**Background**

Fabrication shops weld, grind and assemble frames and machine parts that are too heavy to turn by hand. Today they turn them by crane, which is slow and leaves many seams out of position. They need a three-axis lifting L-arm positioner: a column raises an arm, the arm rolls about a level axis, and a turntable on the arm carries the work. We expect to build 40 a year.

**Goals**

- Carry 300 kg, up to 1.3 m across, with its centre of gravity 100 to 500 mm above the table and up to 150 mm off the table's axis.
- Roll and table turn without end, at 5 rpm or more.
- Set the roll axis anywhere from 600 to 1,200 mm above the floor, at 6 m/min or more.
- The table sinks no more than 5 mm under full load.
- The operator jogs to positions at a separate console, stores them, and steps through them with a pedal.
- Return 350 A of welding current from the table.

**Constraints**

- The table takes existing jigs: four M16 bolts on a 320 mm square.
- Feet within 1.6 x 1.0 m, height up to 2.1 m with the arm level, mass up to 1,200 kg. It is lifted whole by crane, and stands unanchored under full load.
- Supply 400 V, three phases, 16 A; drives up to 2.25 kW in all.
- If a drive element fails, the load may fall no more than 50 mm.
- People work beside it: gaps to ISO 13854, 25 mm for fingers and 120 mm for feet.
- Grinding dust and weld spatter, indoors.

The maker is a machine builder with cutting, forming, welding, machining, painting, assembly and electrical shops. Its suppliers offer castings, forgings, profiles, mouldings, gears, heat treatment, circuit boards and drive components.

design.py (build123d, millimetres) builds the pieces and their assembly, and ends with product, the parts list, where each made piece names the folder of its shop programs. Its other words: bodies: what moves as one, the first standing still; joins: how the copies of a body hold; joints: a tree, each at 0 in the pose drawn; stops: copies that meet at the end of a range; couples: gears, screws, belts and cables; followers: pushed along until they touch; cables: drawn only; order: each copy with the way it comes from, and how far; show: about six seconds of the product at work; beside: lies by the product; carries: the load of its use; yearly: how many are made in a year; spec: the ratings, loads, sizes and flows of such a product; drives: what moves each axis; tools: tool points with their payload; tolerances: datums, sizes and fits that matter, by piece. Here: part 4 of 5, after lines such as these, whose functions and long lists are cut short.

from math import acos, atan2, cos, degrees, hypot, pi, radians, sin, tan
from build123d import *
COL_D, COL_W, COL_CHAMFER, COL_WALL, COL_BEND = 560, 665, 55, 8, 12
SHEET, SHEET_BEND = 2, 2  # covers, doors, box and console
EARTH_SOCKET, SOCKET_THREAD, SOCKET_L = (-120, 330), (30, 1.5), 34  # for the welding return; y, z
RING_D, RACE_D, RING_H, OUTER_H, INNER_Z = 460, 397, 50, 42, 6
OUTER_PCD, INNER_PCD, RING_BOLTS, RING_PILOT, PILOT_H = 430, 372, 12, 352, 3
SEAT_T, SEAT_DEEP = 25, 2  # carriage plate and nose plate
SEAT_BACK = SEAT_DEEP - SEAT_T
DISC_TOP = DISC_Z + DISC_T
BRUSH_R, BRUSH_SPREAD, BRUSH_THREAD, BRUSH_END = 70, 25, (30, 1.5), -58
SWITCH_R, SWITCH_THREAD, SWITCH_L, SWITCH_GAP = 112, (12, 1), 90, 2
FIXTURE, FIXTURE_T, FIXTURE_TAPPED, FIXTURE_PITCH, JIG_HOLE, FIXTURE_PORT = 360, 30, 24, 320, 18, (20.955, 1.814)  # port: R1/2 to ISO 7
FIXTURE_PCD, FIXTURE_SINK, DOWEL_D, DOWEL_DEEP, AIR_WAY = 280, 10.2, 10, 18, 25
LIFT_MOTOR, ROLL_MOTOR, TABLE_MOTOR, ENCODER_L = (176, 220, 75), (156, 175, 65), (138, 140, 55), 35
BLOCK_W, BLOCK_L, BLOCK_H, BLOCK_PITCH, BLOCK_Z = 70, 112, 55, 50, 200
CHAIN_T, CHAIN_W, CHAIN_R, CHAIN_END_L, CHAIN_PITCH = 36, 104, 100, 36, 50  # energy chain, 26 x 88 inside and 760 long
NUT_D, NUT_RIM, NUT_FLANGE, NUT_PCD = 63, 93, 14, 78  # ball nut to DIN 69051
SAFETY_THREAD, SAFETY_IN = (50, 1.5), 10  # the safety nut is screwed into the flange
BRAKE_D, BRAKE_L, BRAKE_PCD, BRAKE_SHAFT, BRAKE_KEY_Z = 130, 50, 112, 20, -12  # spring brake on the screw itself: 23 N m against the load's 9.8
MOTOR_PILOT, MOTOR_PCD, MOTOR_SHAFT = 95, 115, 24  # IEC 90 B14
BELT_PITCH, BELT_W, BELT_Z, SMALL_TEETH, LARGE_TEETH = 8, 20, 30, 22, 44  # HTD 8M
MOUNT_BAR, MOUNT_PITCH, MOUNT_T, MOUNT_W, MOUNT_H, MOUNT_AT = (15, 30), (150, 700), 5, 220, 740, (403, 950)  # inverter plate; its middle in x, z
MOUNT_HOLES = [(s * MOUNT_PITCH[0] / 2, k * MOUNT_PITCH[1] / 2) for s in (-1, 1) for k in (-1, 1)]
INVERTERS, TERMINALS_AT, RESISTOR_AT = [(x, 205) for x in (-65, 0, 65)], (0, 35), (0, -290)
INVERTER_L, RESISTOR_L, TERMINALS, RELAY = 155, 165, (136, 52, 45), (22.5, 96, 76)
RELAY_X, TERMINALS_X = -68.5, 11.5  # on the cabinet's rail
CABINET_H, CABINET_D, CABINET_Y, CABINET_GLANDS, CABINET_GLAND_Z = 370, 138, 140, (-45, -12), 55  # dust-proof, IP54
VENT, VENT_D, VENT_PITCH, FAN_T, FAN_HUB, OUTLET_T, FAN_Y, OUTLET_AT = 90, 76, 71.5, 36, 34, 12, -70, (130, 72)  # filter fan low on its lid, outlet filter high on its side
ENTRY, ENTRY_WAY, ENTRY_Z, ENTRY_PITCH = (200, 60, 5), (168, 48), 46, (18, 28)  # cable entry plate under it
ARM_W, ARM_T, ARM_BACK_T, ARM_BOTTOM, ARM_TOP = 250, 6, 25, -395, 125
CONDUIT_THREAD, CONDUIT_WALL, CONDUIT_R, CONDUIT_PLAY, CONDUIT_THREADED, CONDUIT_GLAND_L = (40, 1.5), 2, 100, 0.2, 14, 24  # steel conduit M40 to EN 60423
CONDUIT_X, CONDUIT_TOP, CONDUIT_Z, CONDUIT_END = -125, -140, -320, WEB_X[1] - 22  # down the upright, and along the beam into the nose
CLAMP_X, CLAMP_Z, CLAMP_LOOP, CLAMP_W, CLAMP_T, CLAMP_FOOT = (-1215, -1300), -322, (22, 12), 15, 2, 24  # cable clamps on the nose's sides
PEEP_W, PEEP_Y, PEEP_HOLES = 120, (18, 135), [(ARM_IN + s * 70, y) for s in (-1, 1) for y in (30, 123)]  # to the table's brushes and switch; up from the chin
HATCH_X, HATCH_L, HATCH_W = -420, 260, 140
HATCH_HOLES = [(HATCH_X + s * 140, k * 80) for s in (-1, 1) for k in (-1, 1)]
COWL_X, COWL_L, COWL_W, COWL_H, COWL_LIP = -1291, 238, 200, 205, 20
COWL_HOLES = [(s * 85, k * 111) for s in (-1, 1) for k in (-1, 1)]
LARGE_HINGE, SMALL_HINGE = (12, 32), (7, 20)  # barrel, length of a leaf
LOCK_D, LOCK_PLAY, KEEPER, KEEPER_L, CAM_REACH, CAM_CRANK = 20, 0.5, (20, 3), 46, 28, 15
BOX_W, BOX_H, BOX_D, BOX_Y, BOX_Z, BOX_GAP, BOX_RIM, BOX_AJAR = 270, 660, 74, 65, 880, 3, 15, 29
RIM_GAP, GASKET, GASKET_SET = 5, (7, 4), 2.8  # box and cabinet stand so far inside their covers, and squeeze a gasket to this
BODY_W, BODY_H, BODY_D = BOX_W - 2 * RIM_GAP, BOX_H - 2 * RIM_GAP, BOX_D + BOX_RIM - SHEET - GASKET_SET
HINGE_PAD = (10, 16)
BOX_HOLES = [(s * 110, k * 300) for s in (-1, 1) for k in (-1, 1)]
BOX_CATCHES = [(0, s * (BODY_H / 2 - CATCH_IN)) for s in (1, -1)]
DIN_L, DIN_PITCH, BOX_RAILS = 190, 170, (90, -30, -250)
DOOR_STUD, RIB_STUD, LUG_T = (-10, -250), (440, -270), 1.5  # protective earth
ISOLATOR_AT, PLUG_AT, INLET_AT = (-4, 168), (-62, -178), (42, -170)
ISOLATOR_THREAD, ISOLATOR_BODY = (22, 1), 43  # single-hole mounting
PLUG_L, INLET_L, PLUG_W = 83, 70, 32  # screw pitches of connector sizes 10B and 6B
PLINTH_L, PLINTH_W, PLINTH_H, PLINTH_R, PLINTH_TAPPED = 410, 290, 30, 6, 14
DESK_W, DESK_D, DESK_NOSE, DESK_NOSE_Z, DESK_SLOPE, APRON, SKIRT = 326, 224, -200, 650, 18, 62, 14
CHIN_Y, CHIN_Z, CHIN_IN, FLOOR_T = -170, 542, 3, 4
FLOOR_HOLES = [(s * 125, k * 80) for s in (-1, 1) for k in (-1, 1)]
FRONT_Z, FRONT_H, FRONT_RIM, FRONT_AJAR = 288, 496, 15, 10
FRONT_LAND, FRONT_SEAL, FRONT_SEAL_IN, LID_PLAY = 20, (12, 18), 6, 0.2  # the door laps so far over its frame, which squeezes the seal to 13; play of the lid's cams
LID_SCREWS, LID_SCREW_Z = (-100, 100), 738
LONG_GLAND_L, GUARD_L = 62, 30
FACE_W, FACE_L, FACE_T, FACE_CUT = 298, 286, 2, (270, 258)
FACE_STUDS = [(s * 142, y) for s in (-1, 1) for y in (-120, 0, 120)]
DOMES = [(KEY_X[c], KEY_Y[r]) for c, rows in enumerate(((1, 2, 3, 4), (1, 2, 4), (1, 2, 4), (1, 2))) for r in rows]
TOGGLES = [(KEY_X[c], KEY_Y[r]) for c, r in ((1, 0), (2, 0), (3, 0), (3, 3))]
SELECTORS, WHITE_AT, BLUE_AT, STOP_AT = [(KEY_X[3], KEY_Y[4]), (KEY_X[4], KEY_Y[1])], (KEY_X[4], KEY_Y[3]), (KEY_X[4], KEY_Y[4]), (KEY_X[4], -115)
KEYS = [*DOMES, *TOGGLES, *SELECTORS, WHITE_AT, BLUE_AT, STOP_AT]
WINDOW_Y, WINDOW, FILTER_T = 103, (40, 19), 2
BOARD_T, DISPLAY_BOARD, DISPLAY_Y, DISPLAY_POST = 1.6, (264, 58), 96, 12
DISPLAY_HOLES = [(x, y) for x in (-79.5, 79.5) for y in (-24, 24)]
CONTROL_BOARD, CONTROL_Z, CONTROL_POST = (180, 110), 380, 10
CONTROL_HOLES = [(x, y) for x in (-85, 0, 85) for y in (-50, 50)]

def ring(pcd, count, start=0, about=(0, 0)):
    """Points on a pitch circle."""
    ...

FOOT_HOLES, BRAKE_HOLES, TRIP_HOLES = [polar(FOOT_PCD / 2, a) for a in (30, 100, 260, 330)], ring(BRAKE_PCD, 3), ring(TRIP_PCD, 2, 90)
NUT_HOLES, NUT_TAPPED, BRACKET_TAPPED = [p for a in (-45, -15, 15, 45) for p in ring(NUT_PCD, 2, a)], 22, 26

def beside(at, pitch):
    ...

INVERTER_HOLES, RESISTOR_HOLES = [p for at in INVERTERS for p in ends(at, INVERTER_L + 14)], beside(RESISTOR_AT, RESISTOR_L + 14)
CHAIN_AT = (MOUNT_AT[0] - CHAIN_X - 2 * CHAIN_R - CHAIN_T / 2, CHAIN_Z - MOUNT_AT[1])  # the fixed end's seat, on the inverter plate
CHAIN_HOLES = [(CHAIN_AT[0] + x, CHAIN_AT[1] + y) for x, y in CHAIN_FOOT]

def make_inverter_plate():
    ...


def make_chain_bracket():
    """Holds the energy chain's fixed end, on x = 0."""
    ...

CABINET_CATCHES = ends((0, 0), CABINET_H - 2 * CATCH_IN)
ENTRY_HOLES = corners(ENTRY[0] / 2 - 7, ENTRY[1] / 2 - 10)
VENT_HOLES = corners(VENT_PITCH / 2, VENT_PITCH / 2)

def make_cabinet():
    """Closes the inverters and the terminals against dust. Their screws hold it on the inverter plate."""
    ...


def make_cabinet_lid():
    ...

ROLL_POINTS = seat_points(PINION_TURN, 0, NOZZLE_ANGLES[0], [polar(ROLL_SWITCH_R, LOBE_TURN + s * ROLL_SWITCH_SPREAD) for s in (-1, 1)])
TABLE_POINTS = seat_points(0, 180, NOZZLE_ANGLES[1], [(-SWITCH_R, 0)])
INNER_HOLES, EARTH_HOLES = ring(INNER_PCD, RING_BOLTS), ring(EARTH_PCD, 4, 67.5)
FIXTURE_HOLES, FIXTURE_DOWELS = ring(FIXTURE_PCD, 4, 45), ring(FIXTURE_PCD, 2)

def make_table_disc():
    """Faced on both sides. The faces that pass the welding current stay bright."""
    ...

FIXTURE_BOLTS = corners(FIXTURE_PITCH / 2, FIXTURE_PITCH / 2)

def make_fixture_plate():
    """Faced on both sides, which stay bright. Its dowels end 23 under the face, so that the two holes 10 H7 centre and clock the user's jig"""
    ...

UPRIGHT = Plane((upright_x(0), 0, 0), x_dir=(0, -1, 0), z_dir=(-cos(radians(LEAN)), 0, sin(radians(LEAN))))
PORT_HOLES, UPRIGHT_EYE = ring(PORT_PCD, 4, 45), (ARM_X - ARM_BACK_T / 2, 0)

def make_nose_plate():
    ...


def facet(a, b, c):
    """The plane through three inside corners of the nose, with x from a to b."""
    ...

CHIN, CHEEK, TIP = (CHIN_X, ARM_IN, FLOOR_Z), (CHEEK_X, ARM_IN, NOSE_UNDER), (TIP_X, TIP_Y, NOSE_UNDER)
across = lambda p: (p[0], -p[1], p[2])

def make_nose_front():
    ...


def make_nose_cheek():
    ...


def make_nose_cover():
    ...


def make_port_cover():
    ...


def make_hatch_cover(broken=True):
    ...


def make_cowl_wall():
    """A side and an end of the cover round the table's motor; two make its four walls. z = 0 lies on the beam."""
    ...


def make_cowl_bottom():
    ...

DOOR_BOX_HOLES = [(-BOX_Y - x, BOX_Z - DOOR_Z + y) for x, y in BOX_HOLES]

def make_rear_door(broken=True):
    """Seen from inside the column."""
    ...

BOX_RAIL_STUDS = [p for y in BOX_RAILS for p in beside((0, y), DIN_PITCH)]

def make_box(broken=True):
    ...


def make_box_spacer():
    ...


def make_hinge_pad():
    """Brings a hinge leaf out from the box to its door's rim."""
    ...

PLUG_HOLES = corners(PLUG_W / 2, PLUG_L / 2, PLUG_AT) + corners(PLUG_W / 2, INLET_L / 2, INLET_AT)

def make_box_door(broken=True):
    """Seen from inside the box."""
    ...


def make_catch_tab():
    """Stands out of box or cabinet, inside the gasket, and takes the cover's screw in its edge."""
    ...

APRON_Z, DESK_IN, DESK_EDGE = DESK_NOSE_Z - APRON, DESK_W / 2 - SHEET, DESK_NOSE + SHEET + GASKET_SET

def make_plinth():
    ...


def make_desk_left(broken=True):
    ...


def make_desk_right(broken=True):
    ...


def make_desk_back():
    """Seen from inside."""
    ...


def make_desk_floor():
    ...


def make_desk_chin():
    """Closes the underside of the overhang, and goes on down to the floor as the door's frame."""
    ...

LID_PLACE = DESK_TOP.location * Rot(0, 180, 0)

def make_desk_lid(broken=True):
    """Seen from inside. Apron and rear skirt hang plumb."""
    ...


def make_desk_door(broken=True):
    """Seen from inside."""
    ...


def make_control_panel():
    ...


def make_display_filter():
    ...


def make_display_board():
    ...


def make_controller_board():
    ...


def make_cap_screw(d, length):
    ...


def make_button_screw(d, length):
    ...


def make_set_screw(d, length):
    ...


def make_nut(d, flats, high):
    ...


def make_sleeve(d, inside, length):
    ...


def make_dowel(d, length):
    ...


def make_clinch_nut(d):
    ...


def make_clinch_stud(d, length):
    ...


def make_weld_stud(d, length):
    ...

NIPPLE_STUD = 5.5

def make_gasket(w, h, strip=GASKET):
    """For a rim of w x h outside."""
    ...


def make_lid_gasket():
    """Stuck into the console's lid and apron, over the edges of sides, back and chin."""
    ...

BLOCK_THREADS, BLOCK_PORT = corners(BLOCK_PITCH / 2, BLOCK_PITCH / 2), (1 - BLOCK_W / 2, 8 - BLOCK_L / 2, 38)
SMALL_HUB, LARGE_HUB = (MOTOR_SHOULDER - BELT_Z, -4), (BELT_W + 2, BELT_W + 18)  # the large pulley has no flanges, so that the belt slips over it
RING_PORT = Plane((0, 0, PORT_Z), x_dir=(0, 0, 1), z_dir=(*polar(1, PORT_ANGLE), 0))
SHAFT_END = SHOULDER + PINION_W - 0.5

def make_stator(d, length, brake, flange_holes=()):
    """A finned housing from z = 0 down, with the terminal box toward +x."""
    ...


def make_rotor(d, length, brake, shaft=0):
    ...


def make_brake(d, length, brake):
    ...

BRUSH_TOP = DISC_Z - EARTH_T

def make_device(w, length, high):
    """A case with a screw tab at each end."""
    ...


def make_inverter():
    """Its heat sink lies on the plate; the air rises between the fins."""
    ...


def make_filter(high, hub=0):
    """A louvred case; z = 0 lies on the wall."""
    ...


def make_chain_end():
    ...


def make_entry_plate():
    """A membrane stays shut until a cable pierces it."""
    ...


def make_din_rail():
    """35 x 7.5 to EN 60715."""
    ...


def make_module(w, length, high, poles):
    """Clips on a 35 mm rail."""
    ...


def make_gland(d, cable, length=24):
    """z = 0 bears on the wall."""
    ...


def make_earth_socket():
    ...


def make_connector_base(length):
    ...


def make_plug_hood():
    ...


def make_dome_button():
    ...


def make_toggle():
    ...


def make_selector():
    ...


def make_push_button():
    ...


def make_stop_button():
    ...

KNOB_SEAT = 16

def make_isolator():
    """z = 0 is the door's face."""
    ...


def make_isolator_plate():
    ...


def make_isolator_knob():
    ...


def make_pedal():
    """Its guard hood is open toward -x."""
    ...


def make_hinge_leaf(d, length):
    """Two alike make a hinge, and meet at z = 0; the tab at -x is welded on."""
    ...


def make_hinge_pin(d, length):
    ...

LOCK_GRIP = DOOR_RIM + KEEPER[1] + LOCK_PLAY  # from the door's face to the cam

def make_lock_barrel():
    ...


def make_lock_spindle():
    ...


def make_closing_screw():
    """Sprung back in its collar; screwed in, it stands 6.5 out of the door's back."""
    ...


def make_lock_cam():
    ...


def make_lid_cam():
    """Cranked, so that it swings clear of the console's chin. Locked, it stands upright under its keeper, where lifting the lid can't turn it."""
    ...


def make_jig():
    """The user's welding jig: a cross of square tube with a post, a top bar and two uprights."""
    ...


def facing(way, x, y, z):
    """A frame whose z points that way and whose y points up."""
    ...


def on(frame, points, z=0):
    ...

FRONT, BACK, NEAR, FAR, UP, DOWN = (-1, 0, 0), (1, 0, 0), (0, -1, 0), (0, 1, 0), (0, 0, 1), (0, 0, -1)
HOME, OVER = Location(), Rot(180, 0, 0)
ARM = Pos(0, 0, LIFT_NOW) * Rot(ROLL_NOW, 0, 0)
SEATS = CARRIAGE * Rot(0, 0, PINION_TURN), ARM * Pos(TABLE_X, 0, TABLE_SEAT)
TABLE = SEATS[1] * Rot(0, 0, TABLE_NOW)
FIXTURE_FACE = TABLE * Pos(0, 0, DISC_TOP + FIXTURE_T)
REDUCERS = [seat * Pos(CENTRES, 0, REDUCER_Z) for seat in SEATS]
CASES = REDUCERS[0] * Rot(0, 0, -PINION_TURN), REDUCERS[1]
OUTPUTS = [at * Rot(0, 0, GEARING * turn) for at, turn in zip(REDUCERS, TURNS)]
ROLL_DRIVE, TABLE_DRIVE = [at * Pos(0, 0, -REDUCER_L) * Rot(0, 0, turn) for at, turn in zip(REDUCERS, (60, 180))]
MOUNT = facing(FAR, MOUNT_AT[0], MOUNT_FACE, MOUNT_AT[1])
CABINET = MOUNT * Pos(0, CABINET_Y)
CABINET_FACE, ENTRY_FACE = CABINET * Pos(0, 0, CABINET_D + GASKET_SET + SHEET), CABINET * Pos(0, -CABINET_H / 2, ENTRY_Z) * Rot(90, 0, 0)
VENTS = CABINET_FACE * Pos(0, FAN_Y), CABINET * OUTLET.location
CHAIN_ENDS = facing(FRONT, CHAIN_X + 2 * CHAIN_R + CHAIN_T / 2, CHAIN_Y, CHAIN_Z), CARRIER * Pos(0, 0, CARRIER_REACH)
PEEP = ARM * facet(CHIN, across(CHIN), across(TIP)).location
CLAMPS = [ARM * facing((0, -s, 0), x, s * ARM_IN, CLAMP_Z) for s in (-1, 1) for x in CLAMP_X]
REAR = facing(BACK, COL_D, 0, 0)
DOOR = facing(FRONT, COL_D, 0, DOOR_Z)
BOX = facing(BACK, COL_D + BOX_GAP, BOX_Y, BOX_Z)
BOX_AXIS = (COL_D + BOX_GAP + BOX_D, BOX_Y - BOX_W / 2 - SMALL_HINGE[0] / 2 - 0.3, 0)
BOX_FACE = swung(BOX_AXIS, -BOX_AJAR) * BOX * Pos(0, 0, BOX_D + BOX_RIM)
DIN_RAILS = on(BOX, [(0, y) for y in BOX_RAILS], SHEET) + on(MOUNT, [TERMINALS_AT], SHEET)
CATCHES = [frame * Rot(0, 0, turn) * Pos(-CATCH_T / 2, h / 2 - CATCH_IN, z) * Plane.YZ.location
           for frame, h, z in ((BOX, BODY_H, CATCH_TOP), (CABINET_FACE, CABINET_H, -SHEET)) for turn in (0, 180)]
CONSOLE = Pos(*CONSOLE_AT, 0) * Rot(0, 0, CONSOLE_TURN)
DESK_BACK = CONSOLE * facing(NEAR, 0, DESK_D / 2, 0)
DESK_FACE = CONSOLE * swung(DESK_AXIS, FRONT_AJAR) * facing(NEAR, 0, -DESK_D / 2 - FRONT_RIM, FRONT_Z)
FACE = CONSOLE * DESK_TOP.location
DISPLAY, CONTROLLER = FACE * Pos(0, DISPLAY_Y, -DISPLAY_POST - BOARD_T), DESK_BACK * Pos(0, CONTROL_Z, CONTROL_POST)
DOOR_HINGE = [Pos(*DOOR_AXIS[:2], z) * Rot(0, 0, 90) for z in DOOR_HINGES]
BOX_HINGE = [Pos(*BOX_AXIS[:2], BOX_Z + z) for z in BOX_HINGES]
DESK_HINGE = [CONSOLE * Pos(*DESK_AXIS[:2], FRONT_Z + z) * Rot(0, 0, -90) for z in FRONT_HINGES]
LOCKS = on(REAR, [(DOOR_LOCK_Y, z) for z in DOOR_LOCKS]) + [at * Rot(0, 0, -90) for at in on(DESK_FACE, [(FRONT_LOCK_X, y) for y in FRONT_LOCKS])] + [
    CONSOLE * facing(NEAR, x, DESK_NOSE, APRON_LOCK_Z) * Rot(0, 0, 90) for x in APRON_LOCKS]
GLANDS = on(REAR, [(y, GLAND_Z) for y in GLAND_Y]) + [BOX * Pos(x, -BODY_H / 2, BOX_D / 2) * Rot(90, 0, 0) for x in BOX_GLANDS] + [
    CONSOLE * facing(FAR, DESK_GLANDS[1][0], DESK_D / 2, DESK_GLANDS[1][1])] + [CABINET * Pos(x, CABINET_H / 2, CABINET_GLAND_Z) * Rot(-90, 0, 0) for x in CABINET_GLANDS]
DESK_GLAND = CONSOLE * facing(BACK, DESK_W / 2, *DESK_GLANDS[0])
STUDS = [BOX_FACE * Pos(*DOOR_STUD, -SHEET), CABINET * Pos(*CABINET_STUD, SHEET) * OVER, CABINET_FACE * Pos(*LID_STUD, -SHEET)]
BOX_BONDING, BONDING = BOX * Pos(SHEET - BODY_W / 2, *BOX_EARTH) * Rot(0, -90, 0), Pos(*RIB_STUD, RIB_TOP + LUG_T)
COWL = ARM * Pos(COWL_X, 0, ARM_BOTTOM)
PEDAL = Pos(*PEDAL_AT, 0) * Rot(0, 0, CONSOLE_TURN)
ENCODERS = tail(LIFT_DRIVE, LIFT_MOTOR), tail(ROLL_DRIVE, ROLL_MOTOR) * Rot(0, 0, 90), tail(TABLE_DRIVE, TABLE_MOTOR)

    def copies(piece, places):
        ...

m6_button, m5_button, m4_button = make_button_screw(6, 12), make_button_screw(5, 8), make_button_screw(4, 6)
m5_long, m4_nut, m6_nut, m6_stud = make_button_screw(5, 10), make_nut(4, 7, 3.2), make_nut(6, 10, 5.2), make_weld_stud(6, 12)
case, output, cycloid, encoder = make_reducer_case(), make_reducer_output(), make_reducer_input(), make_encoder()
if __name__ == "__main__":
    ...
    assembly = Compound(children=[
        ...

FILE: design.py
        *copies(m6_nut, [at * Pos(0, CLAMP_FOOT, CLAMP_T) for at in CLAMPS]),  # Clamp nut
        SEATS[1] * make_nose_plate(),  # Nose plate-1
        PEEP * make_nose_front(),  # Nose front-1
        PEEP * Pos(0, 0, ARM_T) * make_nose_cover(),  # Nose cover-1
        *copies(m5_button, on(PEEP, PEEP_HOLES, ARM_T + SHEET)),  # Nose cover screw
        *copies(make_nose_cheek(), [ARM * facet(*map(across, (CHIN, TIP, CHEEK))).offset(-ARM_T).location, ARM * facet(CHIN, TIP, CHEEK).location]),  # Nose cheek
        ARM * UPRIGHT.location * make_port_cover(),  # Port cover-1
        *copies(m5_button, on(ARM * UPRIGHT.location, PORT_HOLES, SHEET)),  # Port screw
        ARM * Pos(HATCH_X, 0, ARM_BOTTOM - SHEET) * make_hatch_cover(),  # Hatch cover-1
        *copies(m5_button, [at * OVER for at in on(ARM, HATCH_HOLES, ARM_BOTTOM - SHEET)]),  # Hatch screw
        CASES[1] * case,  # Table reducer-1
        OUTPUTS[1] * output,  # Table reducer shaft-1
        REDUCERS[1] * cycloid,  # Table cycloid disc-1
        TABLE_DRIVE * make_stator(*TABLE_MOTOR),  # Table stator-1
        TABLE_DRIVE * make_rotor(*TABLE_MOTOR),  # Table rotor-1
        TABLE_DRIVE * make_brake(*TABLE_MOTOR),  # Table brake-1
        ENCODERS[2] * encoder,  # Table encoder-1
        *copies(make_cowl_wall(), [COWL, COWL * Rot(0, 0, 180)]),  # Drive cover wall
        COWL * Pos(0, 0, -COWL_H) * make_cowl_bottom(),  # Drive cover bottom-1
        *copies(m5_button, [at * OVER for at in on(COWL, COWL_HOLES, -SHEET)]),  # Drive cover screw
        # table
        TABLE * make_table_disc(),  # Table disc-1

        TABLE * Pos(0, 0, DISC_TOP) * make_fixture_plate(),  # Fixture plate-1
        *copies(make_dowel(DOWEL_D, 24), on(TABLE, FIXTURE_DOWELS, DISC_TOP - DOWEL_DEEP + 1)),  # Fixture dowel
        *copies(make_cap_screw(10, 35), on(FIXTURE_FACE, FIXTURE_HOLES, -FIXTURE_SINK)),  # Fixture screw
        FIXTURE_FACE * Pos(0, 0, -1) * make_set_screw(FIXTURE_PORT[0], 12),  # Port plug-1
        FIXTURE_FACE * make_jig(),  # Welding jig-1
        *copies(make_cap_screw(16, 25), on(FIXTURE_FACE, FIXTURE_BOLTS, 6)),  # Jig bolt
        # electrics in the column
        MOUNT * make_inverter_plate(),  # Inverter plate-1
        *copies(m6_button, on(MOUNT, MOUNT_HOLES)),  # Plate screw
        CABINET * make_cabinet(),  # Cabinet-1
        CABINET_FACE * Rot(0, 180, 0) * make_cabinet_lid(),  # Cabinet lid-1
        CABINET_FACE * Pos(0, 0, -SHEET) * make_gasket(MOUNT_W, CABINET_H),  # Cabinet gasket-1
        *copies(m5_long, on(CABINET_FACE, CABINET_CATCHES)),  # Cabinet screw
        VENTS[0] * make_filter(FAN_T, FAN_HUB),  # Filter fan-1
        VENTS[1] * make_filter(OUTLET_T),  # Outlet filter-1
        *copies(make_button_screw(4, 8), [at * OVER for frame in VENTS for at in on(frame, VENT_HOLES, -SHEET)]),  # Filter screw
        ENTRY_FACE * make_entry_plate(),  # Cable entry-1
        *copies(make_cap_screw(4, 12), on(ENTRY_FACE, ENTRY_HOLES, ENTRY[2])),  # Entry screw
        *copies(m4_nut, on(ENTRY_FACE, ENTRY_HOLES, -SHEET - 3.2)),  # Entry nut
        *copies(make_inverter(), on(MOUNT, INVERTERS, SHEET)),  # Inverter
        MOUNT * Pos(*RESISTOR_AT) * Rot(0, 0, 90) * make_device(60, RESISTOR_L, 32),  # Braking resistor-1
        MOUNT * Pos(*CHAIN_AT) * make_chain_bracket(),  # Chain bracket-1
        *copies(m5_long, on(MOUNT, INVERTER_HOLES, SHEET + 3) + on(MOUNT, RESISTOR_HOLES, 3)),  # Device screw
        *copies(m5_long, on(MOUNT, CHAIN_HOLES, MOUNT_T)),  # Chain bracket screw
        *copies(make_chain_end(), CHAIN_ENDS),  # Chain end
        *copies(m5_long, [at for end in CHAIN_ENDS for at in on(end, beside((0, 0), CHAIN_PITCH), 5)]),  # Chain end screw
        REAR * Pos(*EARTH_SOCKET) * make_earth_socket(),  # Earth socket-1
        REAR * Pos(*EARTH_SOCKET, -COL_WALL - 6) * make_nut(SOCKET_THREAD[0], 36, 6),  # Earth socket nut-1
        *copies(make_gland(20, 12.5), GLANDS),  # Gland
        *copies(make_nut(20, 24, 5), [at * Pos(0, 0, -wall - 5) for at, wall in zip(GLANDS, [COL_WALL] * 2 + [SHEET] * 5)]),  # Gland nut
        *copies(make_din_rail(), DIN_RAILS),  # Mounting rail
        *copies(make_button_screw(4, 8), on(DIN_RAILS[3], beside((0, 0), DIN_PITCH), 1)),  # Mounting rail screw
        *copies(make_clinch_stud(4, 10), on(BOX, BOX_RAIL_STUDS)),  # Rail stud
        *copies(m4_nut, on(BOX, BOX_RAIL_STUDS, SHEET + 1)),  # Rail nut
        *copies(make_module(*TERMINALS, 22), [DIN_RAILS[2], DIN_RAILS[3] * Pos(TERMINALS_X, 0)]),  # Terminal strip
        DIN_RAILS[3] * Pos(RELAY_X, 0) * make_module(*RELAY, 4),  # Interlock relay-1
        # rear door and box
        DOOR * make_rear_door(),  # Rear door-1
        *copies(make_hinge_leaf(*LARGE_HINGE), DOOR_HINGE + [at * Rot(0, 180, 0) for at in DOOR_HINGE]),  # Door hinge leaf
        *copies(make_hinge_pin(*LARGE_HINGE), DOOR_HINGE),  # Door hinge pin
        *copies(make_clinch_nut(6), on(DOOR, DOOR_BOX_HOLES, SHEET)),  # Clinch nut
        BOX * make_box(),  # Box-1
        *copies(make_box_spacer(), on(BOX, BOX_HOLES, -BOX_GAP)),  # Box spacer
        *copies(make_catch_tab(), CATCHES),  # Catch tab
        *copies(make_hinge_pad(), [at * Pos(-2 - HINGE_PAD[0] / 2, BOX_Y - (BOX_W - RIM_GAP) / 2 - BOX_AXIS[1], -SMALL_HINGE[1] / 2) for at in BOX_HINGE]),  # Hinge pad
        *copies(m6_button, on(BOX, BOX_HOLES, SHEET)),  # Box screw
        DIN_RAILS[0] * Pos(-50, 0) * make_module(54, 84, 66, 3),  # Fuse holder-1
        *copies(make_module(45, 76, 74, 4), on(DIN_RAILS[0], [(4, 0), (52, 0)])),  # Contactor
        DIN_RAILS[1] * Pos(-43, 0) * make_module(72, 90, 58, 6),  # Power supply-1
        DIN_RAILS[1] * Pos(4.5, 0) * make_module(*RELAY, 3),  # Stop relay-1
        *copies(make_module(15.5, 76, 62, 2), on(DIN_RAILS[1], [(24 + 15.7 * k, 0) for k in range(4)])),  # Brake relay
        BOX_FACE * Rot(0, 180, 0) * make_box_door(),  # Box door-1
        BOX_FACE * Pos(0, 0, -SHEET) * make_gasket(BODY_W, BODY_H),  # Box gasket-1
        *copies(make_hinge_leaf(*SMALL_HINGE), BOX_HINGE + [at * Rot(0, 0, -BOX_AJAR) * Rot(0, 180, 0) for at in BOX_HINGE]),  # Box hinge leaf
        *copies(make_hinge_pin(*SMALL_HINGE), BOX_HINGE + DESK_HINGE),  # Small hinge pin
        *copies(make_closing_screw(), on(BOX_FACE, BOX_CATCHES)),  # Closing screw
        BOX_FACE * Pos(*ISOLATOR_AT) * make_isolator(),  # Isolator-1
        BOX_FACE * Pos(*ISOLATOR_AT) * make_nut(ISOLATOR_THREAD[0], 26, 4),  # Isolator nut-1
        BOX_FACE * Pos(*ISOLATOR_AT) * make_isolator_plate(),  # Isolator plate-1
        BOX_FACE * Pos(*ISOLATOR_AT) * make_isolator_knob(),  # Isolator knob-1
        BOX_FACE * Pos(*ISOLATOR_AT, KNOB_SEAT + 2) * make_button_screw(3, 6),  # Knob screw-1
        BOX_FACE * Pos(*PLUG_AT) * make_connector_base(PLUG_L),  # Console socket-1
        BOX_FACE * Pos(*PLUG_AT) * make_plug_hood(),  # Console plug-1
        BOX_FACE * Pos(*INLET_AT) * make_connector_base(INLET_L),  # Mains inlet-1
        *copies(make_cap_screw(4, 12), on(BOX_FACE, PLUG_HOLES, 4)),  # Socket screw
        *copies(m4_nut, on(BOX_FACE, PLUG_HOLES, -SHEET - 3.2)),  # Socket nut
        *copies(m6_stud, STUDS),  # Earth stud
        *copies(make_sleeve(14, 6.4, LUG_T), [at * Pos(0, 0, -LUG_T) for at in STUDS + [BOX_BONDING, BONDING]]),  # Earth lug
        *copies(m6_nut, [at * Pos(0, 0, -LUG_T - 5.2) for at in STUDS + [BOX_BONDING]]),  # Earth nut
        *copies(m6_button, [BONDING, BOX_BONDING * Pos(0, 0, SHEET)]),  # Bonding screw
        *copies(make_lock_barrel(), LOCKS),  # Lock barrel
        *copies(make_lock_spindle(), LOCKS),  # Lock spindle
        *copies(make_nut(LOCK_D, 24, 5), [at * Pos(0, 0, -SHEET - 5) for at in LOCKS]),  # Lock nut
        *copies(make_lock_cam(), LOCKS[:4]),  # Lock cam
        *copies(make_lid_cam(), LOCKS[4:]),  # Lid cam
        *copies(m5_button, [at * Pos(0, 0, -LOCK_GRIP - 3) * OVER for at in LOCKS]),  # Cam screw
        # console
        CONSOLE * make_plinth(),  # Console foot-1
        CONSOLE * Pos(0, 0, PLINTH_H) * make_desk_floor(),  # Console floor-1
        *copies(m6_button, on(CONSOLE, FLOOR_HOLES, PLINTH_H + FLOOR_T)),  # Floor screw
        CONSOLE * facing(BACK, -DESK_W / 2, 0, 0) * make_desk_left(),  # Console left side-1
        CONSOLE * facing(BACK, DESK_IN, 0, 0) * make_desk_right(),  # Console right side-1
        DESK_BACK * make_desk_back(),  # Console back-1
        *copies(make_clinch_nut(4), on(DESK_BACK, [(x, LID_SCREW_Z) for x in LID_SCREWS], SHEET)),  # Console lid nut
        CONSOLE * make_desk_chin(),  # Console chin-1
        CONSOLE * LID_PLACE * make_desk_lid(),  # Console lid-1
        CONSOLE * make_lid_gasket(),  # Console lid gasket-1
        *copies(m4_button, [CONSOLE * facing(FAR, x, DESK_D / 2 + SHEET, LID_SCREW_Z) for x in LID_SCREWS]),  # Console lid screw
        DESK_FACE * Rot(0, 180, 0) * make_desk_door(),  # Console door-1
        DESK_FACE * Pos(0, 0, -SHEET) * make_gasket(DESK_W - 2 * FRONT_SEAL_IN, FRONT_H - 2 * FRONT_SEAL_IN, FRONT_SEAL),  # Console door gasket-1
        *copies(make_hinge_leaf(*SMALL_HINGE), DESK_HINGE + [at * Rot(0, 0, FRONT_AJAR) * Rot(0, 180, 0) for at in DESK_HINGE]),  # Console hinge leaf
        DESK_GLAND * make_gland(25, 17.5, LONG_GLAND_L),  # Console gland-1
        DESK_GLAND * Pos(0, 0, -SHEET - 5) * make_nut(25, 30, 5),  # Console gland nut-1
        DESK_GLAND * Pos(0, 0, LONG_GLAND_L) * make_sleeve(23, 17.5, GUARD_L),  # Bend guard-1
        FACE * make_control_panel(),  # Control panel-1
        *copies(make_weld_stud(4, 10), on(FACE, FACE_STUDS)),  # Panel stud
        *copies(m4_nut, on(FACE, FACE_STUDS, -SHEET - 3.2)),  # Panel nut
        FACE * Pos(0, WINDOW_Y, -FILTER_T) * make_display_filter(),  # Display filter-1
        *copies(make_sleeve(6, 3, DISPLAY_POST), on(DISPLAY, DISPLAY_HOLES, BOARD_T)),  # Display post
        DISPLAY * make_display_board(),  # Display board-1
        *copies(make_sleeve(4.2, 3, CONTROL_POST), on(CONTROLLER, CONTROL_HOLES, -CONTROL_POST)),  # Standoff
        CONTROLLER * make_controller_board(),  # Controller board-1
        *copies(make_button_screw(3, 6), [at * OVER for at in on(DISPLAY, DISPLAY_HOLES)] + on(CONTROLLER, CONTROL_HOLES, BOARD_T)),  # Board screw
        *copies(make_dome_button(), on(FACE, DOMES, FACE_T)),  # Jog button
        *copies(make_toggle(), on(FACE, TOGGLES, FACE_T)),  # Toggle switch
        *copies(make_selector(), on(FACE, SELECTORS, FACE_T)),  # Selector
        FACE * Pos(*WHITE_AT, FACE_T) * make_push_button(),  # Start button-1
        FACE * Pos(*BLUE_AT, FACE_T) * make_push_button(),  # Reset button-1
        FACE * Pos(*STOP_AT, FACE_T) * make_stop_button(),  # Stop button-1
        *copies(make_nut(16, 19, 4), on(FACE, KEYS, -4)),  # Button nut
        PEDAL * make_pedal(),  # Foot pedal-1
    ])


# ---- The product


def n(name, first, last=None):
    """The names of copies 1 to first, or first to last."""
    return [f"{name}-{k}" for k in (range(first, last + 1) if last else range(1, first + 1))]


def one(*names):
    return [f"{name}-1" for name in names]


def spot(frame, *p):
    return [round(v, 3) for v in (frame * Pos(*p)).position]


def way(frame, *v):
    return [round(c, 6) for c in ((frame * Pos(*v)).position - frame.position).normalized()]


def made(name, material="mild steel S235", finish="#f0cb12 paint", **more):
    return {name: {"folder": name.lower().replace(" ", "_"), "material": material, "finish": finish, **more}}


def bought(name, what, finish, grams, *threads, **more):
    return {name: {"bought": what, "finish": finish, "grams": grams, **({"threads": list(threads)} if threads else {}), **more}}


def thread(male, d, pitch, z0, z1, at=(0, 0)):
    return {"male": male, "d": d, "pitch": pitch, "from": [*at, z0], "to": [*at, z1]}


def put(names, come=UP, travel=100, **more):
    return {"put": [names] if isinstance(names, str) else list(names), "from": list(come), "travel": travel, **more}


def along(names, *moves):
    return {"put": [names] if isinstance(names, str) else list(names), "path": [list(m) for m in moves]}


def first(*names):
    return {"put": list(names)}


def group(name, *steps):
    return {"group": name, "steps": list(steps)}


def out(frame):
    return way(frame, 0, 0, 1)


def under(frame):
    return way(frame, 0, 0, -1)


def far(direction, length):
    return [round(c * length, 3) for c in direction]


def joined(how, a, *others):
    return [[x, y, how] for x in ([a] if isinstance(a, str) else a) for y in others]


def paired(how, these, those):
    return [[a, b, how] for a, b in zip(these, those)]


def run(body, frame, r, *points):
    """A cable's way along straight runs, with bends of radius r."""
    p, stops = [Vector(v) for v in points], []
    runs = [(b - a).normalized() for a, b in zip(p, p[1:])]
    for at, a, b in zip(p[1:], runs, runs[1:]):
        cut = r * tan(radians(a.get_angle(b)) / 2)
        stops += [(at - a * cut, a), (at + b * cut, b)]
    stops = [(p[0], runs[0]), *stops, (p[-1], runs[-1])]
    return [[body, spot(frame, *at), way(frame, *v)] for k, (at, v) in enumerate(stops) if not k or (at - stops[k - 1][0]).length > 1]


def via(body, frame, at, direction):
    return [[body, spot(frame, *at), way(frame, *direction)]]


def cable(d, through, finish="black rubber"):
    return {"d": d, "finish": finish, "through": through}


YELLOW, DARK, GREY, BLUE, BRIGHT = "#f0cb12 paint", "#3b4048 paint", "#9a9da0 paint", "#2f5f9e paint", "steel"
OILED, PLATED, BLACK = "blackened steel", "zinc steel", "black plastic"
SCREW_SET = "ball screw 40 x 10, C7, with flange nut and bronze safety nut"
SCREW_BRAKE, OVERSPEED = "spring-applied brake, size 10, 23 Nm, coil 205 V DC 33 W", "centrifugal switch, two break contacts 24 V, opens at 850 rpm"
LIFT_UNIT = "brake motor IEC 90 B14, 1.1 kW S3 400 V 1400 rpm, 16 Nm brake 205 V DC, safety-rated absolute multi-turn encoder"
ROLL_UNIT = "brake motor 0.75 kW S3 400 V 1400 rpm with cycloidal gearbox 43:1, 16 Nm brake 205 V DC, absolute multi-turn encoder"
TABLE_UNIT = "brake motor 0.37 kW S3 400 V 1400 rpm with cycloidal gearbox 43:1, 8 Nm brake 205 V DC, absolute multi-turn encoder"
THRUST_UNIT = "sealed angular-contact ball bearing 7206 B-2RS"
FOOT_UNIT = "sealed deep-groove ball bearing 6205-2RS"
SLEWING = "sealed four-point slewing ring bearing 460 x 50, inner gear module 4, 85 teeth"
SLIP_RING, BRUSH_SET = "slip ring, 6 x 10 A 400 V and 12 x 2 A", "spring-loaded welding earth brush 200 A in insulated holder M30"
LOCK, KNOB, LONG_GLAND = "quarter-turn lock, double bit", "knob with front plate 44 x 52", "long cable gland M25 x 1.5 with bend guard"
CONNECTOR = "keyed multipole connector, size 10B, 10 poles and earth 400 V 16 A, base with locking lever and hood"
PANEL_THREAD = thread(True, 16, 1, 0, -12)

STANDARD = {
    "ISO7380 M6x12": ("Lid screw", "Hood screw", "Shield screw", "Cap screw", "Plate screw", "Box screw", "Floor screw", "Bonding screw"), "ISO7380 M6x25": ("Strip screw",),
    "ISO7380 M5x8": ("Port screw", "Hatch screw", "Drive cover screw", "Nose cover screw", "Cam screw"), "ISO7380 M5x10": ("Chain bracket screw", "Chain end screw", "Device screw", "Cabinet screw"),
    "ISO7380 M4x6": ("Console lid screw",), "ISO7380 M4x8": ("Mounting rail screw", "Filter screw"), "ISO7380 M3x6": ("Board screw", "Knob screw"),
    "ISO4762 M4x12": ("Socket screw", "Entry screw", "Overspeed screw"), "ISO4762 M5x12": ("Driver screw", "Slip ring screw"), "ISO4762 M6x16": ("Carrier screw",), "ISO4762 M6x60": ("Brake screw",),
    "ISO4762 M8x20": ("Motor screw",), "ISO4762 M8x25": ("Foot screw",), "ISO4762 M8x30": ("Rail screw", "Nut screw"), "ISO4762 M8x35": ("Block screw",), "ISO4762 M10x35": ("Fixture screw",),
    "ISO4762 M10x30": ("Housing screw", "Motor plate screw", "Reducer screw", "Disc screw"), "ISO4762 M10x50": ("Ring screw",), "ISO4762 M12x40": ("Bracket screw",),
    "ISO4762 M16x25": ("Jig bolt",), "ISO4762 M16x120": ("Arm screw",), "ISO10642 M6x20": ("Earth ring screw",), "ISO10642 M8x20": ("Pinion screw",), "ISO4017 M8x55": ("Jack bolt",),
    "ISO4762 M8x150": ("Lug screw",), "ISO7089 M8": ("Lug washer",), "ISO4026 M16x16": ("Eye plug",), "ISO4026 M12x16": ("Small eye plug",),
    "ISO4026 M6x10": ("Set screw",), "ISO4032 M4": ("Panel nut", "Rail nut", "Socket nut", "Entry nut"), "ISO4032 M6": ("Earth nut", "Clamp nut"), "ISO4032 M8": ("Jack nut",),
    "ISO7089 M10": ("Motor plate washer",), "ISO2338 10x24": ("Fixture dowel",), "ISO2338 10x100": ("Neck dowel",),
    "CLINCH M4": ("Console lid nut",), "CLINCH M6": ("Clinch nut",), "STUD M4x10": ("Rail stud",), "STANDOFF M3x10": ("Standoff",)}
PAINTED = ("Leg", "Cross tube", "Leg cap", "Foot pad", "Base plate", "Column shell", "Lower rib", "Rail bed", "Free rail bed", "Gusset", "Switch tab", "Plate bar", "Lock keeper", "Bridge", "Jack lug",
           "Top frame", "Column lid", "Lower front panel", "Upper front panel", "Motor plate", "Carriage rib", "Switch cam", "Arm back", "Arm side", "Nose side", "Arm bottom", "Arm top",
           "Upright front", "Beam web", "Nose web", "Nose front", "Nose cheek", "Box spacer", "Hinge pad", "Catch tab", "Console foot", "Console floor", "Strip bed")
FOLDED = ("Hood", "Hood side", "Port cover", "Hatch cover", "Nose cover", "Cabinet", "Cabinet lid", "Rear door", "Box", "Box door",
          "Console left side", "Console right side", "Console back", "Console chin", "Console lid", "Console door")


def seat_threads(points):
    return [thread(False, *size, SEAT_BACK, SEAT_DEEP, at) for size, what in ((BRUSH_THREAD, "brushes"), (SWITCH_THREAD, "switch")) for at in points[what]]


def port(mouth, inward):
    """A tapped hole for a grease nipple."""
    return {"male": False, "d": 6, "pitch": 1, "from": list(mouth), "to": [round(c, 3) for c in Vector(mouth) + Vector(inward) * 8]}


def gearmotor(axis, unit, stator, rotor, brake):
    return {**bought(f"{axis} reducer", unit, BLUE, 5800),
            **bought(f"{axis} reducer shaft", unit, BRIGHT, 1700, thread(False, 8, 1.25, SHAFT_END, SHAFT_END - 20)), **bought(f"{axis} cycloid disc", unit, BRIGHT, 1200),
            **bought(f"{axis} stator", unit, BLUE, stator), **bought(f"{axis} rotor", unit, BRIGHT, rotor), **bought(f"{axis} brake", unit, DARK, brake),
            **bought(f"{axis} encoder", unit, "aluminium", 250)}


PIECES = {
    **{name: {"bought": size} for size, names in STANDARD.items() for name in names},
    **{k: v for name in PAINTED for k, v in made(name).items()},
    **{k: v for name in FOLDED for k, v in made(name, "steel DC01").items()},
    **{k: v for name in ("Shield", "Upper slat", "Lower slat") for k, v in made(name, "steel DC01", GREY).items()},
    **made("Carriage plate", threads=seat_threads(ROLL_POINTS)), **made("Nose plate", threads=seat_threads(TABLE_POINTS)),
    **made("Conduit", threads=[thread(True, *CONDUIT_THREAD, CONDUIT_TOP, CONDUIT_TOP - CONDUIT_THREADED, (CONDUIT_X, 0)),
                               {**thread(True, *CONDUIT_THREAD, 0, 0), "from": [CONDUIT_END, 0, CONDUIT_Z], "to": [CONDUIT_END + CONDUIT_THREADED, 0, CONDUIT_Z]}]),
    **made("Drive cover wall", "steel DC01", DARK), **made("Drive cover bottom", "steel DC01", DARK),
    **made("Left edge strip", "aluminium 6063-T6"), **made("Right edge strip", "aluminium 6063-T6"),
    **made("Shield post", "free-cutting steel 11SMnPb30", PLATED), **made("End washer", "steel C45", OILED),
    **made("Thrust housing", "steel C45", OILED), **made("Bearing cap", "steel C45", OILED), **made("Foot housing", "steel C45", OILED), **made("Nut bracket", "structural steel S355", OILED),
    **made("Pinion", "case-hardening steel 16MnCr5", BRIGHT), **made("Earth ring", "copper", "copper"), **made("Current bolt", "copper", "copper"),
    **made("Insulator", "phenolic laminate", "#6b4226 plastic"), **made("Brush shroud", "phenolic laminate", "#6b4226 plastic"),
    **made("Hub flange", "structural steel S355", OILED), **made("Neck", "steel C45", OILED),
    **made("Table disc", "structural steel S355", OILED), **made("Fixture plate", "structural steel S355", OILED),
    **made("Slip ring driver", finish=PLATED), **made("Inverter plate", finish=PLATED), **made("Chain bracket", finish=PLATED), **made("Chain carrier", finish=PLATED),
    **made("Control panel", "aluminium 5052-H32", "#4b4d50 paint"), **made("Display filter", "acrylic", "#7a3c3c plastic"),
    **made("Display board", "FR4", "green"), **made("Controller board", "FR4", "green"),
    **made("Upright top"), **made("Knee rib"),
    **bought("Stop pin", "spring pin ISO 8752 4 x 28", OILED, 1.7, material="spring steel"), **bought("Short stop pin", "spring pin ISO 8752 4 x 16", OILED, 1, material="spring steel"),
    **bought("Glide shoe", "clip-on edge glider of POM for 2 mm sheet, 30 long", BLACK, 2.5, material="acetal (POM)"),
    **bought("Hem pad", "D-profile of hard polyurethane 5.5 x 12, 504 long", BLACK, 38),
    **bought("Rail", "hardened profile rail, size 35 x 1360", BRIGHT, 8550),
    **bought("Runner block", "linear guide ball runner block, size 35, with wipers", BRIGHT, 1450, *[thread(False, 8, 1.25, BLOCK_H, BLOCK_H - 14, at) for at in BLOCK_THREADS], port(BLOCK_PORT, BACK)),
    **{k: v for name, what, grams in (("Grease nipple", "grease nipple DIN 71412 A M6", 3), ("Block nipple", "angled grease nipple DIN 71412 C M6", 9), ("Gear nipple", "grease nipple M6 with nozzle tube 4 x 45", 6))
       for k, v in bought(name, what, PLATED, grams, thread(True, 6, 1, 0, -NIPPLE_STUD)).items()},
    **bought("Buffer", "polyurethane buffer 40 x 25, 92 Shore A, with M8 stud", "black rubber", 60, thread(True, 8, 1.25, 0, -16)),
    **bought("Ball screw", SCREW_SET, BRIGHT, 12700, thread(True, 30, 1.5, 0, 15)),
    **bought("Ball nut", SCREW_SET, BRIGHT, 1600, thread(False, *SAFETY_THREAD, -NUT_FLANGE, SAFETY_IN + 1 - NUT_FLANGE), port((NUT_RIM / 2, 0, -NUT_FLANGE / 2), FRONT)),
    **bought("Safety nut", SCREW_SET, "bronze", 650, thread(True, *SAFETY_THREAD, 0, SAFETY_IN)),
    **bought("Thrust bearing inner", THRUST_UNIT, BRIGHT, 80), **bought("Thrust bearing outer", THRUST_UNIT, BRIGHT, 120),
    **bought("Foot bearing inner", FOOT_UNIT, BRIGHT, 50), **bought("Foot bearing outer", FOOT_UNIT, BRIGHT, 80),
    **bought("Screw brake", SCREW_BRAKE, DARK, 3300, *[thread(False, 4, 0.7, -BRAKE_L, 12 - BRAKE_L, at) for at in TRIP_HOLES]), **bought("Screw brake disc", SCREW_BRAKE, BRIGHT, 300),
    **bought("Overspeed switch", OVERSPEED, "aluminium", 260), **bought("Flyweights", OVERSPEED, BRIGHT, 120), **bought("Brake key", "parallel key DIN 6885 A 6 x 6 x 18", BRIGHT, 5),
    **bought("Circlip", "circlip DIN 471 25 x 1.2", OILED, 2, material="spring steel", flexible=True),
    **bought("Bearing nut", "bearing lock nut KMK6 with locking insert, M30 x 1.5", OILED, 55, thread(False, 30, 1.5, 0, 9)),
    **bought("Lift stator", LIFT_UNIT, BLUE, 11000, *[thread(False, 8, 1.25, 0, -16, at) for at in ring(MOTOR_PCD, 4, 45)]),
    **bought("Lift rotor", LIFT_UNIT, BRIGHT, 5000), **bought("Lift brake", LIFT_UNIT, DARK, 4200), **bought("Lift encoder", LIFT_UNIT, "aluminium", 250),
    **gearmotor("Roll", ROLL_UNIT, 7500, 3500, 2800), **gearmotor("Table", TABLE_UNIT, 4500, 2000, 1800),
    **{k: v for name, count, d, hub, grams in (("Motor pulley", SMALL_TEETH, MOTOR_SHAFT, SMALL_HUB, 480), ("Screw pulley", LARGE_TEETH, 25, LARGE_HUB, 2000))
       for k, v in bought(name, f"toothed pulley HTD 8M-20, {count} teeth", OILED, grams,
                          {"male": False, "d": 6, "pitch": 1, "from": [0, -d / 2 - 11, sum(hub) / 2], "to": [0, -d / 2, sum(hub) / 2]}).items()},
    **bought("Belt", "toothed belt HTD 760-8M-20", "black rubber", 90, material="rubber"), **bought("Key", "parallel key DIN 6885 A 8 x 7 x 32", BRIGHT, 13),

    **bought("Slewing ring outer", SLEWING, "#4a403c paint", 12500, port(spot(RING_PORT.location, 0, 0, RING_D / 2), -RING_PORT.z_dir)),
    **bought("Slewing ring inner", SLEWING, OILED, 11000, *[thread(False, 10, 1.5, RING_H, RING_H - 25, at) for at in INNER_HOLES]),
    **bought("Brush holder", BRUSH_SET, "#6b4226 plastic", 220, thread(True, *BRUSH_THREAD, SEAT_BACK, BRUSH_TOP - 6)), **bought("Brush", BRUSH_SET, "copper", 70),
    **bought("Proximity switch", "fail-safe inductive proximity sensor M12 x 1, flush, range 4 mm, 24 V, on only while it sees metal", "chrome", 45, thread(True, *SWITCH_THREAD, 0, 8 - SWITCH_L)),
    **bought("Switch nut", "sensor lock nut M12 x 1", "chrome", 4, thread(False, *SWITCH_THREAD, 0, 4)),
    **bought("Slip ring stator", SLIP_RING, "aluminium", 600), **bought("Slip ring rotor", SLIP_RING, BLACK, 300),
    **bought("Port plug", "hexagon socket plug R1/2 to DIN 906", OILED, 25, thread(True, *FIXTURE_PORT, 0, -12)),
    **bought("Earth stud", "weld stud M6 x 12, for earthing", "copper", 3, thread(True, 6, 1, -1, -12), material="mild steel S235"),
    **bought("Welding lug", "cable lug 35 mm2 for M8", "copper", 6), **bought("Bolt sleeve", "glass-epoxy insulating tube 18 x 1", "#b9b070 plastic", 13),
    **bought("Lug spring washer", "conical spring washer DIN 6796 for M8", OILED, 3, material="spring steel"),
    **bought("Conduit gland", "cable gland with female thread M40 x 1.5 and a rubber insert for five cables", BLACK, 50, thread(False, *CONDUIT_THREAD, 0, 2 - CONDUIT_THREADED)),
    **bought("Cable clamp", "rubber-lined cable clamp 22 x 12, for M6", PLATED, 12), **bought("Clamp stud", "weld stud M6 x 12", "copper", 3, thread(True, 6, 1, -1, -12), material="mild steel S235"),
    **bought("Insulating screw", "countersunk screw M6 x 20 of PEEK", "#c9b99a plastic", 0.9, thread(True, 6, 1, -4, -20)),
    **bought("Earth lug", "ring lug M6 with toothed lock washer", "brass", 1.6),
    **bought("Box gasket", "self-adhesive EPDM foam strip 7 x 4", "black rubber", 8, material="foam"), **bought("Cabinet gasket", "self-adhesive EPDM foam strip 7 x 4", "black rubber", 5, material="foam"),
    **bought("Console lid gasket", "self-adhesive EPDM foam strip 7 x 4", "black rubber", 6, material="foam"),
    **bought("Console door gasket", "self-adhesive soft EPDM foam strip 12 x 18", "black rubber", 40, material="foam"),
    **{k: v for name, what, grams in (("Filter fan", "filter fan 80 x 80, 24 V 2 W, 25 m3/h, IP54", 190), ("Outlet filter", "outlet filter 80 x 80, IP54", 50))
       for k, v in bought(name, what, "#b9b9b4 plastic", grams, *[thread(False, 4, 0.7, 0, 8, at) for at in VENT_HOLES]).items()},
    **bought("Cable entry", "cable entry plate with 18 membranes, IP65", BLACK, 65),
    **bought("Welding jig", "the user's welding jig", "#5c4438 paint", 27000, prop=True, material="mild steel S235"),
    **bought("Inverter", "frequency inverter 400 V 1.1 kW with mains filter, 24 V back-up input, encoder input, RS-485, safe torque off, safe direction and safe limited speed", "#30343a plastic", 1350),
    **bought("Braking resistor", "braking resistor 390 ohm 200 W, IP65, with thermostat", "aluminium", 550),
    **bought("Chain end", "end bracket with strain relief for an energy chain 26 x 88", BLACK, 45),
    **bought("Earth socket", "insulated welding cable panel socket 50-70, 400 A", BLACK, 150, thread(True, *SOCKET_THREAD, 0, -20)),
    **bought("Earth socket nut", "ring nut M30 x 1.5", BLACK, 4, thread(False, *SOCKET_THREAD, 0, 6)),
    **bought("Gland", "cable gland M20 x 1.5", BLACK, 12, thread(True, 20, 1.5, 0, -14)), **bought("Gland nut", "gland nut M20 x 1.5", BLACK, 3, thread(False, 20, 1.5, 0, 5)),
    **bought("Console gland", LONG_GLAND, "#55534e paint", 110, thread(True, 25, 1.5, 0, -14)),
    **bought("Console gland nut", "gland nut M25 x 1.5", "chrome", 10, thread(False, 25, 1.5, 0, 5)), **bought("Bend guard", LONG_GLAND, PLATED, 35),
    **bought("Mounting rail", "DIN rail 35 x 7.5 x 190", PLATED, 65), **bought("Terminal strip", "clip-on terminal block, 22 poles 4 mm2, 400 V 32 A, with earth terminals", "#b9b9b4 plastic", 230),
    **bought("Fuse holder", "clip-on fuse holder, 3 x 10 A 400 V", "white plastic", 190), **bought("Contactor", "clip-on contactor 400 V 16 A, coil 24 V", "#55595e plastic", 320),
    **bought("Power supply", "clip-on power supply 230 V to 24 V 4 A", "#55595e plastic", 290), **bought("Stop relay", "clip-on two-channel safety relay 24 V", "#e0b400 plastic", 190),
    **bought("Brake relay", "clip-on brake rectifier 230 V to 205 V DC 1 A with a relay on its DC side, coil 24 V", "#3a6ea8 plastic", 70),
    **bought("Interlock relay", "clip-on configurable safety relay 24 V, 12 safe inputs and 4 safe outputs", "#e0b400 plastic", 190),
    **bought("Isolator", "rotary isolator switch, 4 poles 400 V 20 A", "#55595e plastic", 130, thread(True, *ISOLATOR_THREAD, 4.5, -SHEET), thread(False, 3, 0.5, KNOB_SEAT, KNOB_SEAT - 6)),
    **bought("Isolator nut", "ring nut M22 x 1", BLACK, 1.5, thread(False, *ISOLATOR_THREAD, 0, 4)),
    **bought("Isolator plate", KNOB, "#a4a6a8 plastic", 12), **bought("Isolator knob", KNOB, BLACK, 8),
    **bought("Console socket", CONNECTOR, GREY, 130), **bought("Console plug", CONNECTOR, GREY, 220),
    **bought("Mains inlet", "mains inlet plug, size 6B, three phases, neutral and earth, 400 V 16 A", "#6f6c68 paint", 110),
    **bought("Door hinge leaf", "weld-on hinge leaf 12 x 32", YELLOW, 35, material="mild steel S235"), **bought("Door hinge pin", "hinge pin 6 x 64", YELLOW, 15),
    **bought("Box hinge leaf", "weld-on hinge leaf 7 x 20", YELLOW, 9, material="mild steel S235"),
    **bought("Console hinge leaf", "weld-on hinge leaf 7 x 20", YELLOW, 9, material="mild steel S235"), **bought("Small hinge pin", "hinge pin 3.5 x 40", YELLOW, 3),
    **bought("Lock barrel", LOCK, "chrome", 30, thread(True, LOCK_D, 1.5, 0, -20)), **bought("Lock spindle", LOCK, OILED, 25, thread(False, 5, 0.8, -LOCK_GRIP - 2.8, 8 - LOCK_GRIP)),
    **bought("Lock nut", "lock nut M20 x 1.5", PLATED, 8, thread(False, LOCK_D, 1.5, 0, 5)), **bought("Lock cam", "lock cam 28", PLATED, 12), **bought("Lid cam", "lock cam 28, cranked 15", PLATED, 17),
    **bought("Closing screw", "captive panel screw M5 with 6.5 of travel, pressed in", OILED, 6),
    **bought("Panel stud", "aluminium weld stud M4 x 10", "aluminium", 1, thread(True, 4, 0.7, -1, -10), material="aluminium 5052-H32"),
    **bought("Display post", "aluminium weld boss M3 x 12", "aluminium", 1, thread(False, 3, 0.5, 0, DISPLAY_POST), material="aluminium 5052-H32"),
    **bought("Jog button", "push button 16 mm with rubber dome, 24 V", "#262422 plastic", 12, PANEL_THREAD), **bought("Toggle switch", "toggle switch 16 mm with rubber boot, 24 V", BLACK, 16, PANEL_THREAD),
    **bought("Selector", "selector switch 16 mm, 24 V", "#34363a plastic", 14, PANEL_THREAD), **bought("Start button", "push button 16 mm, white, 24 V", "#d8d2b8 plastic", 12, PANEL_THREAD),
    **bought("Reset button", "push button 16 mm, blue, 24 V", "#4a5a78 plastic", 12, PANEL_THREAD),
    **bought("Stop button", "emergency stop button 16 mm, two break contacts 24 V", "#e0432e plastic", 25, PANEL_THREAD),
    **bought("Button nut", "ring nut M16 x 1", BLACK, 2, thread(False, 16, 1, 0, 4)), **bought("Foot pedal", "foot switch 24 V with guard hood, one make and one break contact", DARK, 1600)}


def unit(axis):
    return one(*[f"{axis} {part}" for part in ("reducer", "reducer shaft", "cycloid disc", "stator", "rotor", "brake", "encoder")])


def half(name, count, k):
    """The copies of the roll axis (k = 1) or of the table axis (k = 2)."""
    return n(name, (k - 1) * count + 1, k * count)


def axis_switches(name, k):
    """After the lift's four come the roll's two switches and the table's one."""
    return n(name, *((5, 6), (7, 7))[k - 1])


def axis_fixed(axis, k):
    return one(f"{axis} reducer", f"{axis} stator", f"{axis} brake", f"{axis} encoder") + half("Reducer screw", 4, k) + half("Ring screw", RING_BOLTS, k) + half("Brush holder", 2, k) + half(
        "Brush", 2, k) + axis_switches("Proximity switch", k) + axis_switches("Switch nut", k) + [f"Slewing ring outer-{k}", f"Grease nipple-{k}", f"Gear nipple-{k}"]


RING_FIXINGS = n("Insulating screw", 4), n("Earth ring screw", 4)


def axis_turning(k):
    return [f"Slewing ring inner-{k}", f"Earth ring-{k}", f"Brush shroud-{k}"] + half("Disc screw", RING_BOLTS, k) + RING_FIXINGS[k - 1]


def axis_pinion(axis, k):
    return [f"{axis} reducer shaft-1", f"Pinion-{k}", f"End washer-{k}", f"Pinion screw-{k}"]


ARM_PLATES = one("Arm back", "Arm bottom", "Arm top", "Upright front", "Upright top", "Knee rib", "Beam web", "Nose web", "Nose plate")
MODULES = [one("Fuse holder") + n("Contactor", 2), one("Power supply", "Stop relay") + n("Brake relay", 4), one("Terminal strip"), ["Interlock relay-1", "Terminal strip-2"]]
SLAT_NAMES, BEDS = ("upper inner slat", "upper outer slat", "lower inner slat", "lower outer slat"), one("Rail bed", "Free rail bed")
SLAT_COPIES = n("Upper slat", 2) + n("Lower slat", 2)
COVER_SHOES = {name: half("Glide shoe", 4, k) for k, name in enumerate(one("Shield") + SLAT_COPIES, 1)}
COVER_PADS = {"Shield-1": ["Hem pad-1"], "Lower slat-1": ["Hem pad-2"]}
LUG_STACK = "Bolt sleeve", "Current bolt", "Welding lug", "Lug washer", "Lug spring washer", "Lug screw"
KEY_NAMES = n("Jog button", len(DOMES)) + n("Toggle switch", len(TOGGLES)) + n("Selector", 2) + one("Start button", "Reset button", "Stop button")
CAMS = n("Lock cam", 4) + n("Lid cam", 2)
BODIES = {
    "frame": one("Column shell"),
    "carriage": one("Carriage plate", "Switch cam", "Nut bracket", "Ball nut", "Safety nut", "Chain carrier", "Slip ring rotor", "Slip ring driver", "Shield", "Hem pad") + COVER_SHOES["Shield-1"] + n("Carriage rib", 2)
    + n("Runner block", 4) + n("Block nipple", 4) + n("Block screw", 16) + n("Nut screw", len(NUT_HOLES)) + n("Bracket screw", 4) + n("Grease nipple", 3, 4) + n("Carrier screw", 2) + ["Chain end-2"]
    + n("Chain end screw", 3, 4) + n("Driver screw", 2) + n("Shield post", 4) + n("Shield screw", 4) + axis_fixed("Roll", 1),
    "arm": ARM_PLATES + one("Hub flange", "Insulator", "Neck", "Neck dowel", "Slip ring stator", "Nose front", "Nose cover", "Port cover", "Hatch cover", "Drive cover bottom", "Conduit", "Small eye plug")
    + [copy for name in LUG_STACK for copy in n(name, 2)] + n("Conduit gland", 2) + n("Clamp stud", 4) + n("Cable clamp", 4) + n("Clamp nut", 4) + ["Eye plug-3"]
    + n("Arm screw", 8) + n("Slip ring screw", 2) + n("Arm side", 2) + n("Nose side", 2) + n("Nose cheek", 2)
    + n("Nose cover screw", 4) + n("Port screw", 4) + n("Hatch screw", 4) + n("Drive cover wall", 2) + n("Drive cover screw", 4) + axis_turning(1) + axis_fixed("Table", 2),
    "table": one("Table disc", "Fixture plate", "Port plug", "Welding jig") + n("Fixture dowel", 2) + n("Fixture screw", 4) + n("Jig bolt", 4) + axis_turning(2),
    "screw": one("Ball screw", "Bearing nut", "Foot bearing inner", "Circlip", "Screw pulley", "Screw brake disc", "Brake key", "Flyweights") + n("Thrust bearing inner", 2) + ["Key-2", "Set screw-2"],
    "lift rotor": one("Lift rotor", "Motor pulley", "Set screw", "Key"),
    "roll pinion": axis_pinion("Roll", 1), "roll rotor": one("Roll rotor", "Roll cycloid disc"),
    "table pinion": axis_pinion("Table", 2), "table rotor": one("Table rotor", "Table cycloid disc"),
    **{name: [slat] + COVER_SHOES[slat] + COVER_PADS.get(slat, []) for name, slat in zip(SLAT_NAMES, SLAT_COPIES)},
    "rear door": one("Rear door", "Box") + ["Bonding screw-2", "Earth lug-4", "Earth nut-4"] + n("Catch tab", 2) + n("Hinge pad", 2) + n("Door hinge leaf", 3, 4) + n("Clinch nut", 4) + n("Box spacer", 4) + n("Box screw", 4) + n("Mounting rail", 3)
    + n("Rail stud", 6) + n("Rail nut", 6) + sum(MODULES[:3], []) + n("Box hinge leaf", 2) + n("Small hinge pin", 2) + n("Gland", 3, 4) + n("Gland nut", 3, 4) + n("Lock barrel", 2) + n("Lock nut", 2),
    "box door": one("Box door", "Box gasket", "Isolator", "Isolator nut", "Isolator plate", "Isolator knob", "Knob screw", "Console socket", "Console plug", "Mains inlet") + n("Box hinge leaf", 3, 4)
    + n("Closing screw", 2) + n("Socket screw", 8) + n("Socket nut", 8) + one("Earth stud", "Earth lug", "Earth nut"),
    "console door": one("Console door", "Console door gasket") + n("Console hinge leaf", 3, 4) + n("Lock barrel", 3, 4) + n("Lock nut", 3, 4),
    **{f"lock {k}": [f"Lock spindle-{k}", cam, f"Cam screw-{k}"] for k, cam in enumerate(CAMS, 1)}}

# All welds are MAG fillets, but for the studs, which are stud welded. Paint is masked off round each earth stud and earth screw.
# The seam across the arm's knee is ground to the radius of the sides
# The screws and nuts of the drives, the carriage, the arm, the table and the lock cams are set with threadlocker
# The inner rings of the screw's bearings sit on k5 journals, and are drawn size on size
JOINS = [
    *joined("weld", n("Cross tube", 2) + one("Base plate", "Column shell"), *n("Leg", 2)), *paired("weld", n("Leg cap", 4), n("Leg", 2) * 2), *paired("weld", n("Foot pad", 4), n("Leg", 2) * 2),
    *joined("weld", one("Base plate", "Lower rib", "Bridge", "Top frame") + BEDS + n("Strip bed", 2) + n("Gusset", 4) + n("Plate bar", 2), "Column shell-1"),
    *joined("weld", "Column shell-1", *n("Lock keeper", 2), *n("Door hinge leaf", 2)),
    *joined("weld", BEDS, "Lower rib-1", "Bridge-1"), *paired("weld", n("Gusset", 4), BEDS * 2), *joined("weld", n("Switch tab", 2), "Rail bed-1"), ["Jack lug-1", "Bridge-1", "weld"],
    *joined("weld", n("Hood side", 2), "Hood-1"), *[join for name, shoes in COVER_SHOES.items() for join in joined("clamp", shoes, name)], *[[*pad, name, "glue"] for name, pad in COVER_PADS.items()],
    *joined("weld", n("Carriage rib", 2), "Carriage plate-1", "Switch cam-1"), *joined("weld", n("Catch tab", 3, 4) + ["Earth stud-2"], "Cabinet-1"), ["Earth stud-3", "Cabinet lid-1", "weld"],
    *joined("weld", ARM_PLATES, *n("Arm side", 2)), *joined("weld", one("Arm back", "Upright front", "Beam web", "Nose web", "Nose front"), "Arm bottom-1"),
    *joined("weld", one("Upright top", "Knee rib"), "Upright front-1", "Arm back-1"), ["Upright front-1", "Arm top-1", "weld"],
    *joined("weld", one("Arm top", "Nose front") + n("Nose cheek", 2), "Nose plate-1"),
    *paired("weld", n("Nose cheek", 2) + n("Arm side", 2), n("Nose side", 2) * 2), *joined("weld", n("Nose side", 2), "Arm bottom-1", "Nose plate-1"),
